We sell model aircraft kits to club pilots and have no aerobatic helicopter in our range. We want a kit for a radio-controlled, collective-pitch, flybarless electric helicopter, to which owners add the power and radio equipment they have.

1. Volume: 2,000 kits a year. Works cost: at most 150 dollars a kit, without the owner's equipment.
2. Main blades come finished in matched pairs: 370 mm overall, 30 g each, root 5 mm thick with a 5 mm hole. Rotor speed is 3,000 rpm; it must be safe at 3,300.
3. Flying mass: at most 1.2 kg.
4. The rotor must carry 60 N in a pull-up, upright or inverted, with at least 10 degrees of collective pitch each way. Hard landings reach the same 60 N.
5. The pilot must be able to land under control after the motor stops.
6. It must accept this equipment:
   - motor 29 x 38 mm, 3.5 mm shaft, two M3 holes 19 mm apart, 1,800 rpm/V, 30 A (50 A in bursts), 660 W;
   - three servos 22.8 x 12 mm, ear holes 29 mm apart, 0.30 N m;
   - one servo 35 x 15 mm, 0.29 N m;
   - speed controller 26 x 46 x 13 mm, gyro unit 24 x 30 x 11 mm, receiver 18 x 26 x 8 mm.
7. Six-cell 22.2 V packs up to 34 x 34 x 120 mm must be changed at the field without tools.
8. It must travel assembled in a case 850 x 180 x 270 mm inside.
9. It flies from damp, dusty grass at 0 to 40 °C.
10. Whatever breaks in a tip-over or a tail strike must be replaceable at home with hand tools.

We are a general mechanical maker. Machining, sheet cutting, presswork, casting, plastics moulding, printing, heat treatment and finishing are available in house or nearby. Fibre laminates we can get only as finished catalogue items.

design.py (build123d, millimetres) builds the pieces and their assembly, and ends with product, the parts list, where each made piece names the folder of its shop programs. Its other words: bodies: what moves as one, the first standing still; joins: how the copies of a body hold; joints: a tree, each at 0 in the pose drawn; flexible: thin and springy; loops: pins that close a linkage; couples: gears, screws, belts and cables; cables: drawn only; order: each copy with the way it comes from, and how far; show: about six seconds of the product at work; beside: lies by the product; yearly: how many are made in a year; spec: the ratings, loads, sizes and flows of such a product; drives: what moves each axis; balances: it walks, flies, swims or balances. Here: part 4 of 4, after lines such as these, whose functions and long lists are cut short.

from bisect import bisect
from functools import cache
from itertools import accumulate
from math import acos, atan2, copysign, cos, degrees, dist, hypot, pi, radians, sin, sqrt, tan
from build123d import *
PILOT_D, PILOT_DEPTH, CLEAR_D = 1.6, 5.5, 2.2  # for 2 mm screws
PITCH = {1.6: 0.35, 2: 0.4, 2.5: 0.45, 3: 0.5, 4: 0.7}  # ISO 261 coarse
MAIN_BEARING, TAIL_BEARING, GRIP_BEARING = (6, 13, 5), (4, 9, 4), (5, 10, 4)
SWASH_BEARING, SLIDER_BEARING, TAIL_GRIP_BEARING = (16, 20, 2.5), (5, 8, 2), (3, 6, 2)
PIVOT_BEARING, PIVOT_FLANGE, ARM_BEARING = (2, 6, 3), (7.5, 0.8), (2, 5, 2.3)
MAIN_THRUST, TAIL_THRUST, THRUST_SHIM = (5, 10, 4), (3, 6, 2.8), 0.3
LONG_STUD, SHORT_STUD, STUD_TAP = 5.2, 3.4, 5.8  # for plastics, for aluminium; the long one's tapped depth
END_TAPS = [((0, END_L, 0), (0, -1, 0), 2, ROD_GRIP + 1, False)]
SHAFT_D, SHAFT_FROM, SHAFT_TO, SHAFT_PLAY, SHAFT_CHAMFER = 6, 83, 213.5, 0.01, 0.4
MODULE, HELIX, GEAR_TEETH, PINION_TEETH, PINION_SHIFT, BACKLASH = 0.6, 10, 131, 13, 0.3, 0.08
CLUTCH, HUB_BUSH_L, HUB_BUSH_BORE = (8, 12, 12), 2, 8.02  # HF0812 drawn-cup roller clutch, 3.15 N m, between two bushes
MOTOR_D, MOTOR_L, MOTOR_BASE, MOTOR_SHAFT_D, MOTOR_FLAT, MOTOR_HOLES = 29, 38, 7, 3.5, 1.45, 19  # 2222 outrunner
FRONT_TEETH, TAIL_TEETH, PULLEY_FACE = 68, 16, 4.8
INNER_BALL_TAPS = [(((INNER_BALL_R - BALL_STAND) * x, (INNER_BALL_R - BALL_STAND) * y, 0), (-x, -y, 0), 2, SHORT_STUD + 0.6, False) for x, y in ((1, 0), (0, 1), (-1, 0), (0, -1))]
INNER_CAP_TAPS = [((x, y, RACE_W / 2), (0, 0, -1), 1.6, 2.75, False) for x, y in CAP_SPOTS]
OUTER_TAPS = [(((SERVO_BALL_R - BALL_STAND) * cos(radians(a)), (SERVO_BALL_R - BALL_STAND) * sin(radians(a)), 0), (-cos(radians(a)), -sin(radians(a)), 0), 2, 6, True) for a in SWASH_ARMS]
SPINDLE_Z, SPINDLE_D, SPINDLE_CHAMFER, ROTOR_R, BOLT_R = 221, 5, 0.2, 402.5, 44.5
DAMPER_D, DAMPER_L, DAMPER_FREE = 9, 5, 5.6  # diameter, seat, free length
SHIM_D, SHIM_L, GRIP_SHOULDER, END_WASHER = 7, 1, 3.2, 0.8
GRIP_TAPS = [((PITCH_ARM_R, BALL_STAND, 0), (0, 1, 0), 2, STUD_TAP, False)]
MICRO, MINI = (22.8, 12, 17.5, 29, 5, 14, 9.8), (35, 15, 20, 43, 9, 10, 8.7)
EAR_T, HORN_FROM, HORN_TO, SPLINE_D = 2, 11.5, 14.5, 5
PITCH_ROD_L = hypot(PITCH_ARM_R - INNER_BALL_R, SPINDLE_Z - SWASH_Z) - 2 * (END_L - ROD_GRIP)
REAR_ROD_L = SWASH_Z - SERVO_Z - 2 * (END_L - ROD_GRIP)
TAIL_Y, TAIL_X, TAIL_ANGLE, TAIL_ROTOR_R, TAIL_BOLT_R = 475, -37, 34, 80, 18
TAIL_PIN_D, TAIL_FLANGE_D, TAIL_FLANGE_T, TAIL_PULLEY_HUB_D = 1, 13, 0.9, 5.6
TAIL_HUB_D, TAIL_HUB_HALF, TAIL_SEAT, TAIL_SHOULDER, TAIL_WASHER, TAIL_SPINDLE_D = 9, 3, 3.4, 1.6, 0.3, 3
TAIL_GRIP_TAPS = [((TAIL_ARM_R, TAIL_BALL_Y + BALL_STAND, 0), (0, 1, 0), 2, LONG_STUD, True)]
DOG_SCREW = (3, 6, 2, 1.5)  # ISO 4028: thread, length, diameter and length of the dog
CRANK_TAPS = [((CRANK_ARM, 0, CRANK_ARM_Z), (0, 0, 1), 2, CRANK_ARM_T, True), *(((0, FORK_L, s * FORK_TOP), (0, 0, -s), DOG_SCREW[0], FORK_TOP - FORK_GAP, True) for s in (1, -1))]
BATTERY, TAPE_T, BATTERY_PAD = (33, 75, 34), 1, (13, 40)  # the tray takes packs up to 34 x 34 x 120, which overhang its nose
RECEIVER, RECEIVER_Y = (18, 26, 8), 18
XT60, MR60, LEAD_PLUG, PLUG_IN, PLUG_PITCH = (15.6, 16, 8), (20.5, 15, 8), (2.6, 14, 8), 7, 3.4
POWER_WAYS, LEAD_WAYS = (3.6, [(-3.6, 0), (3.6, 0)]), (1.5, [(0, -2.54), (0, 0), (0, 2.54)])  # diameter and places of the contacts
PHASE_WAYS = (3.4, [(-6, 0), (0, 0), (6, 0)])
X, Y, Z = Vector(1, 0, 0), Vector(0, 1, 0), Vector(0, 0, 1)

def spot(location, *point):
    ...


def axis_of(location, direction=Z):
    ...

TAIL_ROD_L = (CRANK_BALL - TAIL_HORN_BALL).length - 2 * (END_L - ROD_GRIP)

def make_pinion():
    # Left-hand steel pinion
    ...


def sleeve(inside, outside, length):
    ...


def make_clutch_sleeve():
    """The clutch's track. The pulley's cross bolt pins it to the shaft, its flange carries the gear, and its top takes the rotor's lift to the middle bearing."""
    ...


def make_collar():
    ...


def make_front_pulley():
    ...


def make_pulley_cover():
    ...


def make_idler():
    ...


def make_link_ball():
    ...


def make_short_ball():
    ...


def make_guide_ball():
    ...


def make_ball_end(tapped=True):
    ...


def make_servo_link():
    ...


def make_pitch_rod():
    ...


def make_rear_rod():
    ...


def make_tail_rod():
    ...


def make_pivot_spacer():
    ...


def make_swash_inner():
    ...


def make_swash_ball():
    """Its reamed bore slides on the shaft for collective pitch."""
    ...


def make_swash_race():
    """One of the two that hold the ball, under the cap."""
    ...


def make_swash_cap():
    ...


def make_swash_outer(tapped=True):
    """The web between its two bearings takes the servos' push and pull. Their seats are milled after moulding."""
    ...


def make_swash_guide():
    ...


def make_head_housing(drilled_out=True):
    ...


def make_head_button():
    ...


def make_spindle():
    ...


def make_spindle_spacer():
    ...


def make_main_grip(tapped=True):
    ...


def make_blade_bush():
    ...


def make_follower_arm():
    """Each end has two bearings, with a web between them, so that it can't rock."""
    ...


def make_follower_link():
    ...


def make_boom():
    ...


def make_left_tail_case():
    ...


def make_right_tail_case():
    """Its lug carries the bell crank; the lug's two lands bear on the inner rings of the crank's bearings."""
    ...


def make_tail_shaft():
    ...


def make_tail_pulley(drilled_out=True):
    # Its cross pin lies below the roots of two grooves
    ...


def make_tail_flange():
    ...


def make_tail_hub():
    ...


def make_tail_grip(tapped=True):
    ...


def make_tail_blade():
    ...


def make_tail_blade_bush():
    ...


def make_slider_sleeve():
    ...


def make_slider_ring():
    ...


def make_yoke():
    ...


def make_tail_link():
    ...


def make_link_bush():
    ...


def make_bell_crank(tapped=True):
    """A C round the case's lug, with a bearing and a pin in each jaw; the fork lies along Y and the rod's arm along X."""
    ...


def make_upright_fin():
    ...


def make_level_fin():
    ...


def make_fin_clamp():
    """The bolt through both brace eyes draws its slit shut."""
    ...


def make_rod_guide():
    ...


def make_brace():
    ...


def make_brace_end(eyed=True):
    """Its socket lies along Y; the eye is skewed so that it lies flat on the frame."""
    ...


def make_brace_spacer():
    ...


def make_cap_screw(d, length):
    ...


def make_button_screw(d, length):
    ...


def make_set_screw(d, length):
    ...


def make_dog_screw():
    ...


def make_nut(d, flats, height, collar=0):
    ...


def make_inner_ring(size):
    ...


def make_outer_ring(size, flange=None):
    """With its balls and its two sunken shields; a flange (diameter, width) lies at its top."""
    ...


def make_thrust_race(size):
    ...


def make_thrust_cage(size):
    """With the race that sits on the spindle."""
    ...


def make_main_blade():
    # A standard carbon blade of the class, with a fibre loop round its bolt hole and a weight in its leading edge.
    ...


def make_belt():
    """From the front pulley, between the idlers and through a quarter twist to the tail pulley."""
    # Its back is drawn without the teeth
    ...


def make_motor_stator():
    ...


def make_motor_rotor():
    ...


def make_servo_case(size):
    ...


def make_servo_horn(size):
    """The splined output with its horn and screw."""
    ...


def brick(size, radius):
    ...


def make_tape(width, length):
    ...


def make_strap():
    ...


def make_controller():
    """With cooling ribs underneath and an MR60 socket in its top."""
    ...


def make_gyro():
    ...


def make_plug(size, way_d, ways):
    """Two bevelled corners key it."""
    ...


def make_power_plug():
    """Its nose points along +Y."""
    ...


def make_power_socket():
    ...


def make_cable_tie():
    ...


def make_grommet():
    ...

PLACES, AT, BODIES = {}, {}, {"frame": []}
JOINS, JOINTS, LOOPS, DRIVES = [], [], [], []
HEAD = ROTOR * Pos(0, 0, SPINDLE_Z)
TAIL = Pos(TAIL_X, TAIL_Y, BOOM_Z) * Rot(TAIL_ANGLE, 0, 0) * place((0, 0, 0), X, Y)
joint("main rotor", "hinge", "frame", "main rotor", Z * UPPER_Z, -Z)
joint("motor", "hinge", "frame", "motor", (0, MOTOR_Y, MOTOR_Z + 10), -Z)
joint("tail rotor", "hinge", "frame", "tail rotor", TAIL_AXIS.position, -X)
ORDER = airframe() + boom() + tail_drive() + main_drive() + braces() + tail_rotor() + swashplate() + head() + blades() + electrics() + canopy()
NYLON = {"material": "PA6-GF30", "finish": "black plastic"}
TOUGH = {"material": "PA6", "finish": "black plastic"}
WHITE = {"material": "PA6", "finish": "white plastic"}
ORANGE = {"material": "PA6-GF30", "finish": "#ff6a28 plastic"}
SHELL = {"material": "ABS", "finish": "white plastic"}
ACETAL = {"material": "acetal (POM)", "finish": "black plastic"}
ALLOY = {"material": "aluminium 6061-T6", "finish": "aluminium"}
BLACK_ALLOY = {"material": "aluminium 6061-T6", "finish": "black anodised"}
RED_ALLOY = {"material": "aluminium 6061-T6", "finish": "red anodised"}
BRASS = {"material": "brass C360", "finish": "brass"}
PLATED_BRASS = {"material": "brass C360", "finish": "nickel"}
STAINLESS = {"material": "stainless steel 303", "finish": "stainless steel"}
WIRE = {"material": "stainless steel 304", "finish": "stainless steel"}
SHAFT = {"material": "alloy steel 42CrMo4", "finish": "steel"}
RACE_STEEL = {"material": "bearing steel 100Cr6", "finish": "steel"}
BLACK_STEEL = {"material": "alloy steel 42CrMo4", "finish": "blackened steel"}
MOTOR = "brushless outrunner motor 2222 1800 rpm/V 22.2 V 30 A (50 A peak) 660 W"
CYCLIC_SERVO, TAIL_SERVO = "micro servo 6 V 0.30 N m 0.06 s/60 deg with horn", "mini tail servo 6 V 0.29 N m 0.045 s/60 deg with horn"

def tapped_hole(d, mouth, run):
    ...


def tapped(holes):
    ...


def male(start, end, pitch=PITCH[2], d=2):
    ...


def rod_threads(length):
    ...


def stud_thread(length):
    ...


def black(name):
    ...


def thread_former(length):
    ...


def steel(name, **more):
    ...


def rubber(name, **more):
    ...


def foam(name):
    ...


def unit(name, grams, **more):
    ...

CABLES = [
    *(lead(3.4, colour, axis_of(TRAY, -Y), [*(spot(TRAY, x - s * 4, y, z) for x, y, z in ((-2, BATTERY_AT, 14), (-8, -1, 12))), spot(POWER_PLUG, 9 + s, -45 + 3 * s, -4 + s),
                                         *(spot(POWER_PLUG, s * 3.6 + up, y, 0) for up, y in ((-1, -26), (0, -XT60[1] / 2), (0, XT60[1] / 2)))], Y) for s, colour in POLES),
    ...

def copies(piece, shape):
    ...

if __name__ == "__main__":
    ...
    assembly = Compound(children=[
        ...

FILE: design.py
        *copies("Clutch sleeve", make_clutch_sleeve()),  # Clutch sleeve
        *copies("Pinion", make_pinion()),  # Pinion
        *copies("Collar", make_collar()),  # Collar
        *copies("Front pulley", make_front_pulley()),  # Front pulley
        *copies("Pulley cover", make_pulley_cover()),  # Pulley cover
        *copies("Idler", make_idler()),  # Idler
        *copies("Link ball", make_link_ball()),  # Link ball
        *copies("Short ball", make_short_ball()),  # Short ball
        *copies("Guide ball", make_guide_ball()),  # Guide ball
        *copies("Ball end", make_ball_end()),  # Ball end
        *copies("Servo link", make_servo_link()),  # Servo link
        *copies("Pitch rod", make_pitch_rod()),  # Pitch rod
        *copies("Rear rod", make_rear_rod()),  # Rear rod
        *copies("Tail rod", make_tail_rod()),  # Tail rod
        *copies("Pivot spacer", make_pivot_spacer()),  # Pivot spacer
        *copies("Swash inner ring", make_swash_inner()),  # Swash inner ring
        *copies("Swash ball", make_swash_ball()),  # Swash ball
        *copies("Swash race", make_swash_race()),  # Swash race
        *copies("Swash cap", make_swash_cap()),  # Swash cap
        *copies("Swash outer ring", make_swash_outer()),  # Swash outer ring
        *copies("Swash guide", make_swash_guide()),  # Swash guide
        *copies("Head housing", make_head_housing()),  # Head housing
        *copies("Head button", make_head_button()),  # Head button
        *copies("Spindle", make_spindle()),  # Spindle
        *copies("Spindle spacer", make_spindle_spacer()),  # Spindle spacer
        *copies("Main grip", make_main_grip()),  # Main grip
        *copies("Blade bush", make_blade_bush()),  # Blade bush
        *copies("Follower arm", make_follower_arm()),  # Follower arm
        *copies("Follower link", make_follower_link()),  # Follower link
        *copies("Boom", make_boom()),  # Boom
        *copies("Left tail case", make_left_tail_case()),  # Left tail case
        *copies("Right tail case", make_right_tail_case()),  # Right tail case
        *copies("Tail shaft", make_tail_shaft()),  # Tail shaft
        *copies("Tail pulley", make_tail_pulley()),  # Tail pulley
        *copies("Tail pulley flange", make_tail_flange()),  # Tail pulley flange
        *copies("Tail hub", make_tail_hub()),  # Tail hub
        *copies("Tail grip", make_tail_grip()),  # Tail grip
        *copies("Tail blade", make_tail_blade()),  # Tail blade
        *copies("Tail blade bush", make_tail_blade_bush()),  # Tail blade bush
        *copies("Slider sleeve", make_slider_sleeve()),  # Slider sleeve
        *copies("Slider ring", make_slider_ring()),  # Slider ring
        *copies("Pitch yoke", make_yoke()),  # Pitch yoke
        *copies("Tail link", make_tail_link()),  # Tail link
        *copies("Link bush", make_link_bush()),  # Link bush
        *copies("Bell crank", make_bell_crank()),  # Bell crank
        *copies("Upright fin", make_upright_fin()),  # Upright fin
        *copies("Level fin", make_level_fin()),  # Level fin
        *copies("Fin clamp", make_fin_clamp()),  # Fin clamp
        *copies("Rod guide", make_rod_guide()),  # Rod guide
        *copies("Brace", make_brace()),  # Brace
        *copies("Brace end", make_brace_end()),  # Brace end
        *copies("Brace spacer", make_brace_spacer()),  # Brace spacer
        *copies("Main blade", make_main_blade()),  # Main blade
        *copies("Main bearing outer ring", make_outer_ring(MAIN_BEARING)),  # Main bearing outer ring
        *copies("Main bearing inner ring", make_inner_ring(MAIN_BEARING)),  # Main bearing inner ring
        *copies("Tail bearing outer ring", make_outer_ring(TAIL_BEARING)),  # Tail bearing outer ring
        *copies("Tail bearing inner ring", make_inner_ring(TAIL_BEARING)),  # Tail bearing inner ring
        *copies("Grip bearing outer ring", make_outer_ring(GRIP_BEARING)),  # Grip bearing outer ring
        *copies("Grip bearing inner ring", make_inner_ring(GRIP_BEARING)),  # Grip bearing inner ring
        *copies("Swash bearing outer ring", make_outer_ring(SWASH_BEARING)),  # Swash bearing outer ring
        *copies("Swash bearing inner ring", make_inner_ring(SWASH_BEARING)),  # Swash bearing inner ring
        *copies("Slider bearing outer ring", make_outer_ring(SLIDER_BEARING)),  # Slider bearing outer ring
        *copies("Slider bearing inner ring", make_inner_ring(SLIDER_BEARING)),  # Slider bearing inner ring
        *copies("Tail grip bearing outer ring", make_outer_ring(TAIL_GRIP_BEARING)),  # Tail grip bearing outer ring
        *copies("Tail grip bearing inner ring", make_inner_ring(TAIL_GRIP_BEARING)),  # Tail grip bearing inner ring
        *copies("Pivot bearing outer ring", make_outer_ring(PIVOT_BEARING)),  # Pivot bearing outer ring
        *copies("Pivot bearing inner ring", make_inner_ring(PIVOT_BEARING)),  # Pivot bearing inner ring
        *copies("Crank bearing outer ring", make_outer_ring(PIVOT_BEARING, PIVOT_FLANGE)),  # Crank bearing outer ring
        *copies("Crank bearing inner ring", make_inner_ring(PIVOT_BEARING)),  # Crank bearing inner ring
        *copies("Arm bearing outer ring", make_outer_ring(ARM_BEARING)),  # Arm bearing outer ring
        *copies("Arm bearing inner ring", make_inner_ring(ARM_BEARING)),  # Arm bearing inner ring
        *copies("Screw M1.6x3", make_cap_screw(1.6, 3)),  # Screw M1.6x3
        *copies("Button screw M2x5", make_button_screw(2, 5)),  # Button screw M2x5
        *copies("Screw M2x6", make_cap_screw(2, 6)),  # Screw M2x6
        *copies("Screw M2x8", make_cap_screw(2, 8)),  # Screw M2x8
        *copies("Screw M2x12", make_cap_screw(2, 12)),  # Screw M2x12
        *copies("Screw M2x16", make_cap_screw(2, 16)),  # Screw M2x16
        *copies("Screw M2x25", make_cap_screw(2, 25)),  # Screw M2x25
        *copies("Screw M2.5x40", make_cap_screw(2.5, 40)),  # Screw M2.5x40
        *copies("Frame screw", make_cap_screw(2, 6)),  # Frame screw
        *copies("Screw 2x8", make_cap_screw(2, 8)),  # Screw 2x8
        *copies("Screw 2x12", make_cap_screw(2, 12)),  # Screw 2x12
        *copies("Screw 2x16", make_cap_screw(2, 16)),  # Screw 2x16
        *copies("Screw M3x8", make_button_screw(3, 8)),  # Screw M3x8
        *copies("Screw M4x8", make_button_screw(4, 8)),  # Screw M4x8
        *copies("Set screw M2.5x3", make_set_screw(2.5, 3)),  # Set screw M2.5x3
        *copies("Crank pin", make_dog_screw()),  # Crank pin
        *copies("Blade bolt", make_cap_screw(3, 25)),  # Blade bolt
        *copies("Tail blade bolt", make_cap_screw(2, 14)),  # Tail blade bolt
        *copies("Washer M2", sleeve(CLEAR_D, 5, TAIL_WASHER)),  # Washer M2
        *copies("Nut M2", make_nut(2, 4, 1.6)),  # Nut M2
        *copies("Nut M2.5", make_nut(2.5, 5, 2)),  # Nut M2.5
        *copies("Lock nut M2", make_nut(2, 4, 1.6, 0.6)),  # Lock nut M2
        *copies("Lock nut M3", make_nut(3, 5.5, 2.4, 1.6)),  # Lock nut M3
        *copies("Spring pin", sleeve(0.6, TAIL_PIN_D + 0.04, 8)),  # Spring pin
        *copies("One-way clutch", sleeve(*CLUTCH)),  # One-way clutch
        *copies("Thrust race", make_thrust_race(MAIN_THRUST)),  # Thrust race
        *copies("Thrust cage and race", make_thrust_cage(MAIN_THRUST)),  # Thrust cage and race
        *copies("Thrust shim", sleeve(SPINDLE_D + 0.1, SHIM_D, THRUST_SHIM)),  # Thrust shim
        *copies("Tail thrust race", make_thrust_race(TAIL_THRUST)),  # Tail thrust race
        *copies("Tail thrust cage and race", make_thrust_cage(TAIL_THRUST)),  # Tail thrust cage and race
        *copies("Tail thrust shim", sleeve(TAIL_SPINDLE_D + 0.1, 4.5, THRUST_SHIM)),  # Tail thrust shim
        *copies("Spindle washer", sleeve(4.1, 8, END_WASHER)),  # Spindle washer
        *copies("Damper", sleeve(SPINDLE_D - SHAFT_PLAY, DAMPER_D, DAMPER_FREE)),  # Damper
        *copies("Grommet", make_grommet()),  # Grommet
        *copies("Belt", make_belt()),  # Belt
        *copies("Motor stator", make_motor_stator()),  # Motor stator
        *copies("Motor rotor", make_motor_rotor()),  # Motor rotor
        *copies("Cyclic servo case", make_servo_case(MICRO)),  # Cyclic servo case
        *copies("Cyclic servo output", make_servo_horn(MICRO)),  # Cyclic servo output
        *copies("Tail servo case", make_servo_case(MINI)),  # Tail servo case
        *copies("Tail servo output", make_servo_horn(MINI)),  # Tail servo output
        *copies("Battery", brick(BATTERY, 2)),  # Battery
        *copies("Controller", make_controller()),  # Controller
        *copies("Gyro unit", make_gyro()),  # Gyro unit
        *copies("Receiver", brick(RECEIVER, 1)),  # Receiver
        *copies("Battery plug", make_power_plug()),  # Battery plug
        *copies("Battery socket", make_power_socket()),  # Battery socket
        *copies("Motor plug", make_plug(MR60, *PHASE_WAYS)),  # Motor plug
        *copies("Cable tie", make_cable_tie()),  # Cable tie
        *copies("Lead plug", make_plug(LEAD_PLUG, *LEAD_WAYS)),  # Lead plug
        *copies("Battery strap", make_strap()),  # Battery strap
        *copies("Battery pad", make_tape(*BATTERY_PAD)),  # Battery pad
        *copies("Controller tape", make_tape(22, 10)),  # Controller tape
        *copies("Gyro tape", make_tape(22, 28)),  # Gyro tape
        *copies("Receiver tape", make_tape(16, 24)),  # Receiver tape
    ])

product = {
    "name": "X360 FAST flybarless helicopter",
    "yearly": 2000,
    "pieces": {
        "Side plate": {"folder": "side_plate", **BLACK_ALLOY},
        "Gyro deck": {"folder": "gyro_deck", **NYLON},
        "Bearing block": {"folder": "bearing_block", **NYLON},
        "Foot block": {"folder": "foot_block", **NYLON},
        "Base": {"folder": "base", **NYLON},
        "Controller shelf": {"folder": "shelf", **NYLON},
        "Left rail": {"folder": "left_rail", **NYLON},
        "Right rail": {"folder": "right_rail", **NYLON},
        "Battery tray": {"folder": "tray", **TOUGH},
        "Motor mount": {"folder": "motor_mount", **BLACK_ALLOY},
        "Boom clamp": {"folder": "boom_clamp", **NYLON},
        "Servo nut": {"folder": "servo_nut", **TOUGH},
        "Canopy post": {"folder": "canopy_post", **BLACK_ALLOY},
        "Left skid": {"folder": "left_skid", **WHITE},
        "Right skid": {"folder": "right_skid", **WHITE},
        "Left canopy half": {"folder": "left_canopy", **SHELL},
        "Right canopy half": {"folder": "right_canopy", **SHELL},
        "Seam strip": {"folder": "seam_strip", **SHELL},
        "Main shaft": {"folder": "main_shaft", **SHAFT},
        "Main gear": {"folder": "main_gear", **ACETAL},
        "Gear hub": {"folder": "gear_hub", **BLACK_ALLOY},
        "Hub bush": {"folder": "hub_bush", **BRASS},
        "Clutch sleeve": {"folder": "clutch_sleeve", **RACE_STEEL},
        "Pinion": {"folder": "pinion", **BLACK_STEEL},
        "Collar": {"folder": "collar", **RED_ALLOY},
        "Front pulley": {"folder": "front_pulley", **NYLON},
        "Pulley cover": {"folder": "pulley_cover", **NYLON},
        "Idler": {"folder": "idler", **BLACK_ALLOY},
        "Link ball": {"folder": "link_ball", **STAINLESS, "threads": stud_thread(LONG_STUD)},
        "Short ball": {"folder": "short_ball", **STAINLESS, "threads": stud_thread(SHORT_STUD)},
        "Guide ball": {"folder": "guide_ball", **STAINLESS, "threads": stud_thread(LONG_STUD)},
        "Ball end": {"folder": "ball_end", **TOUGH, "threads": tapped(END_TAPS)},
        "Servo link": {"folder": "servo_link", **TOUGH},

        "Pitch rod": {"folder": "pitch_rod", **WIRE, "threads": rod_threads(PITCH_ROD_L)},
        "Rear rod": {"folder": "rear_rod", **WIRE, "threads": rod_threads(REAR_ROD_L)},
        "Tail rod": {"folder": "tail_rod", **WIRE, "threads": rod_threads(TAIL_ROD_L)},
        "Pivot spacer": {"folder": "pivot_spacer", **BRASS},
        "Swash inner ring": {"folder": "swash_inner", **RED_ALLOY, "threads": tapped(INNER_BALL_TAPS + INNER_CAP_TAPS)},
        "Swash ball": {"folder": "swash_ball", **PLATED_BRASS},
        "Swash race": {"folder": "swash_race", **ACETAL},
        "Swash cap": {"folder": "swash_cap", **RED_ALLOY},
        "Swash outer ring": {"folder": "swash_outer", **NYLON, "threads": tapped(OUTER_TAPS)},
        "Swash guide": {"folder": "swash_guide", **NYLON},
        "Head housing": {"folder": "head_housing", **BLACK_ALLOY},
        "Head button": {"folder": "head_button", **BLACK_ALLOY},
        "Spindle": {"folder": "spindle", **SHAFT},
        "Spindle spacer": {"folder": "spindle_spacer", **BRASS},
        "Main grip": {"folder": "main_grip", **NYLON, "threads": tapped(GRIP_TAPS)},
        "Blade bush": {"folder": "blade_bush", **BRASS},
        "Follower arm": {"folder": "follower_arm", **NYLON},
        "Follower link": {"folder": "follower_link", **TOUGH},
        "Boom": {"folder": "boom", **BLACK_ALLOY},
        "Left tail case": {"folder": "left_tail_case", **NYLON},
        "Right tail case": {"folder": "right_tail_case", **NYLON},
        "Tail shaft": {"folder": "tail_shaft", **SHAFT},
        "Tail pulley": {"folder": "tail_pulley", **ACETAL},
        "Tail pulley flange": {"folder": "tail_flange", **ALLOY},
        "Tail hub": {"folder": "tail_hub", **BLACK_STEEL},
        "Tail grip": {"folder": "tail_grip", **NYLON, "threads": tapped(TAIL_GRIP_TAPS)},
        "Tail blade": {"folder": "tail_blade", **ORANGE},
        "Tail blade bush": {"folder": "tail_blade_bush", **BRASS},
        "Slider sleeve": {"folder": "slider_sleeve", **BRASS},
        "Slider ring": {"folder": "slider_ring", **BLACK_STEEL},
        "Pitch yoke": {"folder": "yoke", **RED_ALLOY},
        "Tail link": {"folder": "tail_link", **TOUGH},
        "Link bush": {"folder": "link_bush", **BRASS},
        "Bell crank": {"folder": "bell_crank", **NYLON, "threads": tapped(CRANK_TAPS)},
        "Upright fin": {"folder": "upright_fin", **BLACK_ALLOY},
        "Level fin": {"folder": "level_fin", **BLACK_ALLOY},
        "Fin clamp": {"folder": "fin_clamp", **NYLON},
        "Rod guide": {"folder": "rod_guide", **TOUGH},
        "Brace": {"folder": "brace", **BLACK_ALLOY},
        "Brace end": {"folder": "brace_end", **NYLON},
        "Brace spacer": {"folder": "brace_spacer", **BLACK_ALLOY},
        "Main blade": {"bought": "carbon main rotor blade 370 mm, root 5 mm, balanced along the chord, from a matched pair", "finish": "white plastic", "grams": 30},
        "Main bearing outer ring": steel("BEARING 686"),
        "Main bearing inner ring": steel("BEARING 686"),
        "Tail bearing outer ring": steel("BEARING 684"),
        "Tail bearing inner ring": steel("BEARING 684"),
        "Grip bearing outer ring": steel("ball bearing MR105ZZ 5 x 10 x 4"),
        "Grip bearing inner ring": steel("ball bearing MR105ZZ 5 x 10 x 4"),
        "Swash bearing outer ring": steel("ball bearing ET2016 16 x 20 x 2.5"),
        "Swash bearing inner ring": steel("ball bearing ET2016 16 x 20 x 2.5"),
        "Slider bearing outer ring": steel("ball bearing MR85 5 x 8 x 2"),
        "Slider bearing inner ring": steel("ball bearing MR85 5 x 8 x 2"),
        "Tail grip bearing outer ring": steel("ball bearing MR63 3 x 6 x 2"),
        "Tail grip bearing inner ring": steel("ball bearing MR63 3 x 6 x 2"),
        "Pivot bearing outer ring": steel("ball bearing 692ZZ 2 x 6 x 3"),
        "Pivot bearing inner ring": steel("ball bearing 692ZZ 2 x 6 x 3"),
        "Crank bearing outer ring": steel("flanged ball bearing F692ZZ 2 x 6 x 3"),
        "Crank bearing inner ring": steel("flanged ball bearing F692ZZ 2 x 6 x 3"),
        "Arm bearing outer ring": steel("ball bearing 682ZZ 2 x 5 x 2.3"),
        "Arm bearing inner ring": steel("ball bearing 682ZZ 2 x 5 x 2.3"),
        "Screw M1.6x3": black("ISO4762 M1.6x3"),
        "Button screw M2x5": {**black("button head socket screw M2 x 5, grade 10.9"), "material": "steel", "threads": [male(0, -5)]},
        "Screw M2x6": black("ISO4762 M2x6"),
        "Screw M2x8": black("ISO4762 M2x8"),
        "Screw M2x12": black("ISO4762 M2x12"),
        "Screw M2x16": black("ISO4762 M2x16"),
        "Screw M2x25": black("ISO4762 M2x25"),
        "Screw M2.5x40": black("ISO4762 M2.5x40"),
        "Frame screw": thread_former(6),
        "Screw 2x8": thread_former(8),
        "Screw 2x12": thread_former(12),
        "Screw 2x16": thread_former(16),
        "Screw M3x8": black("ISO7380 M3x8"),
        "Screw M4x8": black("ISO7380 M4x8"),
        "Set screw M2.5x3": black("ISO4026 M2.5x3"),
        "Crank pin": steel("dog point set screw ISO 4028 M3 x 6, 45H, with a thread-locking patch", threads=[male(0, DOG_SCREW[3] - DOG_SCREW[1], PITCH[3], 3)]),
        "Blade bolt": {**black("shanked socket head screw M3 x 25, grade 12.9"), "material": "steel", "threads": [male(-17.5, -25, PITCH[3], 3)]},
        "Tail blade bolt": {**black("shanked socket head screw M2 x 14, grade 12.9"), "material": "steel", "threads": [male(-10, -14)]},
        "Washer M2": {"bought": "ISO7089 M2"},
        "Nut M2": black("ISO4032 M2"),
        "Nut M2.5": black("ISO4032 M2.5"),
        "Lock nut M2": {"bought": "ISO10511 M2"},
        "Lock nut M3": {"bought": "ISO10511 M3"},
        "Spring pin": steel("slotted spring pin ISO 8752 1 x 8", material="spring steel"),
        "One-way clutch": steel("one-way roller clutch HF0812 8 x 12 x 12", grams=3.5),
        "Thrust race": steel("thrust ball bearing F5-10M 5 x 10 x 4"),
        "Thrust cage and race": steel("thrust ball bearing F5-10M 5 x 10 x 4"),
        "Thrust shim": steel("shim washer 5 x 7 x 0.3"),
        "Tail thrust race": steel("thrust ball bearing F3-6M 3 x 6 x 2.8"),
        "Tail thrust cage and race": steel("thrust ball bearing F3-6M 3 x 6 x 2.8"),
        "Tail thrust shim": steel("shim washer 3 x 4.5 x 0.3"),
        "Spindle washer": steel("washer DIN 433 4 x 8 x 0.8"),
        "Damper": rubber("rotor head damper 5 x 9 x 5.6, 80 Shore A"),
        "Grommet": rubber("grommet 3 x 5 x 1.2"),
        "Belt": rubber("toothed belt 2GT, 4 mm wide, 521 teeth", grams=5),
        "Motor stator": unit(MOTOR, 55, threads=[tapped_hole(3, (s * MOTOR_HOLES / 2, 0, 0), (0, 0, 5)) for s in (1, -1)]),
        "Motor rotor": unit(MOTOR, 38),
        "Cyclic servo case": unit(CYCLIC_SERVO, 19),
        "Cyclic servo output": unit(CYCLIC_SERVO, 1.5, threads=[tapped_hole(2, (MICRO[5], 0, HORN_FROM), (0, 0, HORN_TO - HORN_FROM))]),
        "Tail servo case": unit(TAIL_SERVO, 38),
        "Tail servo output": unit(TAIL_SERVO, 1.5, threads=[tapped_hole(2, (MINI[5], 0, HORN_FROM), (0, 0, HORN_TO - HORN_FROM))]),
        "Battery": unit("lithium polymer battery 6S 22.2 V 1250 mAh 75C", 205),
        "Controller": unit("brushless speed controller 50 A 6S with governor, 6 V 5 A regulator, overload, thermal and low-voltage cut-off", 55),
        "Gyro unit": unit("flybarless gyro unit 6 V", 14),
        "Receiver": unit("radio receiver 2.4 GHz 6 V", 6),
        "Battery plug": unit("XT60 plug 60 A", 4),
        "Battery socket": unit("XT60 socket 60 A", 4),
        "Motor plug": unit("MR60 three-pole plug 30 A (60 A peak)", 4),
        "Cable tie": {"bought": "cable tie 2 x 100", **TOUGH, "flexible": True},
        "Lead plug": unit("three-pin servo plug", 0.4),
        "Battery strap": {"bought": "hook-and-loop strap 16 x 200", "material": "fabric", "finish": "black plastic", "grams": 2},
        "Battery pad": foam("double-sided foam tape 13 x 40 x 1"),
        "Controller tape": foam("double-sided foam tape 22 x 10 x 1"),
        "Gyro tape": foam("double-sided foam tape 22 x 28 x 1"),
        "Receiver tape": foam("double-sided foam tape 16 x 24 x 1"),
    },
    "bodies": BODIES,
    "joins": JOINS,
    "joints": JOINTS,
    "loops": LOOPS,
    "couples": [
        {"follows": "motor", "drive": "main rotor", "ratio": -GEAR_TEETH / PINION_TEETH, "between": ["Pinion-1", "Main gear-1"]},
        {"follows": "tail rotor", "drive": "main rotor", "ratio": FRONT_TEETH / TAIL_TEETH, "between": ["Tail pulley-1", "Front pulley-1"], "belt": "Belt-1"},
        {"follows": "left idler", "drive": "main rotor", "between": ["Idler-1", "Front pulley-1"], "belt": "Belt-1", "crossed": True},
        {"follows": "right idler", "drive": "main rotor", "between": ["Idler-2", "Front pulley-1"], "belt": "Belt-1", "crossed": True},
    ],
    "drives": [{"joint": "main rotor", "by": ["Motor stator-1", "Motor rotor-1"], "rated": 1.5, "peak": 2.5, "speed": 18000}, *DRIVES],
    "balances": True,
    "beside": ["Left canopy half-1", "Right canopy half-1", "Seam strip-1", "Grommet-1", "Grommet-2"],
    "cables": CABLES,
    "order": ORDER,
    "show": [
        {"move": {"main rotor": 0, "left servo": 18, "right servo": 18, "rear servo": 18, "tail servo": 31}, "seconds": 0.8},
        {"move": {"main rotor": 0, "left servo": -18, "right servo": -18, "rear servo": -18, "tail servo": -31}, "seconds": 1},
        {"move": {"main rotor": 90, "left servo": 18, "right servo": -18, "rear servo": 0, "tail servo": 0}, "seconds": 0.9, "steady": True},
        {"move": {"main rotor": 300, "left servo": -5, "right servo": -5, "rear servo": 22, "tail servo": -17}, "seconds": 1.2, "steady": True},
        {"move": {"main rotor": 1080, "left servo": 12, "right servo": 12, "rear servo": 12, "tail servo": 12}, "seconds": 2.4, "steady": True},
    ],
    "spec": {"grams": 1050, "volts": 22.2, "watts": 660,
             # Thrust in a 6 g pull-up, the pull of a main blade at 3,300 rpm and of a tail blade, and the tail's thrust
             "loads": [{"on": "Head housing-1", "newtons": 60, "way": (0, 0, 1)}, {"on": "Main blade-1", "newtons": 1000, "way": tuple(axis_of(HEAD, Y)), "at": tuple(spot(HEAD, 0, ROTOR_R / 2, 0))},
                       {"on": "Tail blade-1", "newtons": 200, "way": tuple(axis_of(TAIL, Y)), "at": tuple(spot(TAIL, 0, TAIL_ROTOR_R / 2, 0))},
                       {"on": "Tail hub-1", "newtons": 5, "way": (-1, 0, 0)}]},
}
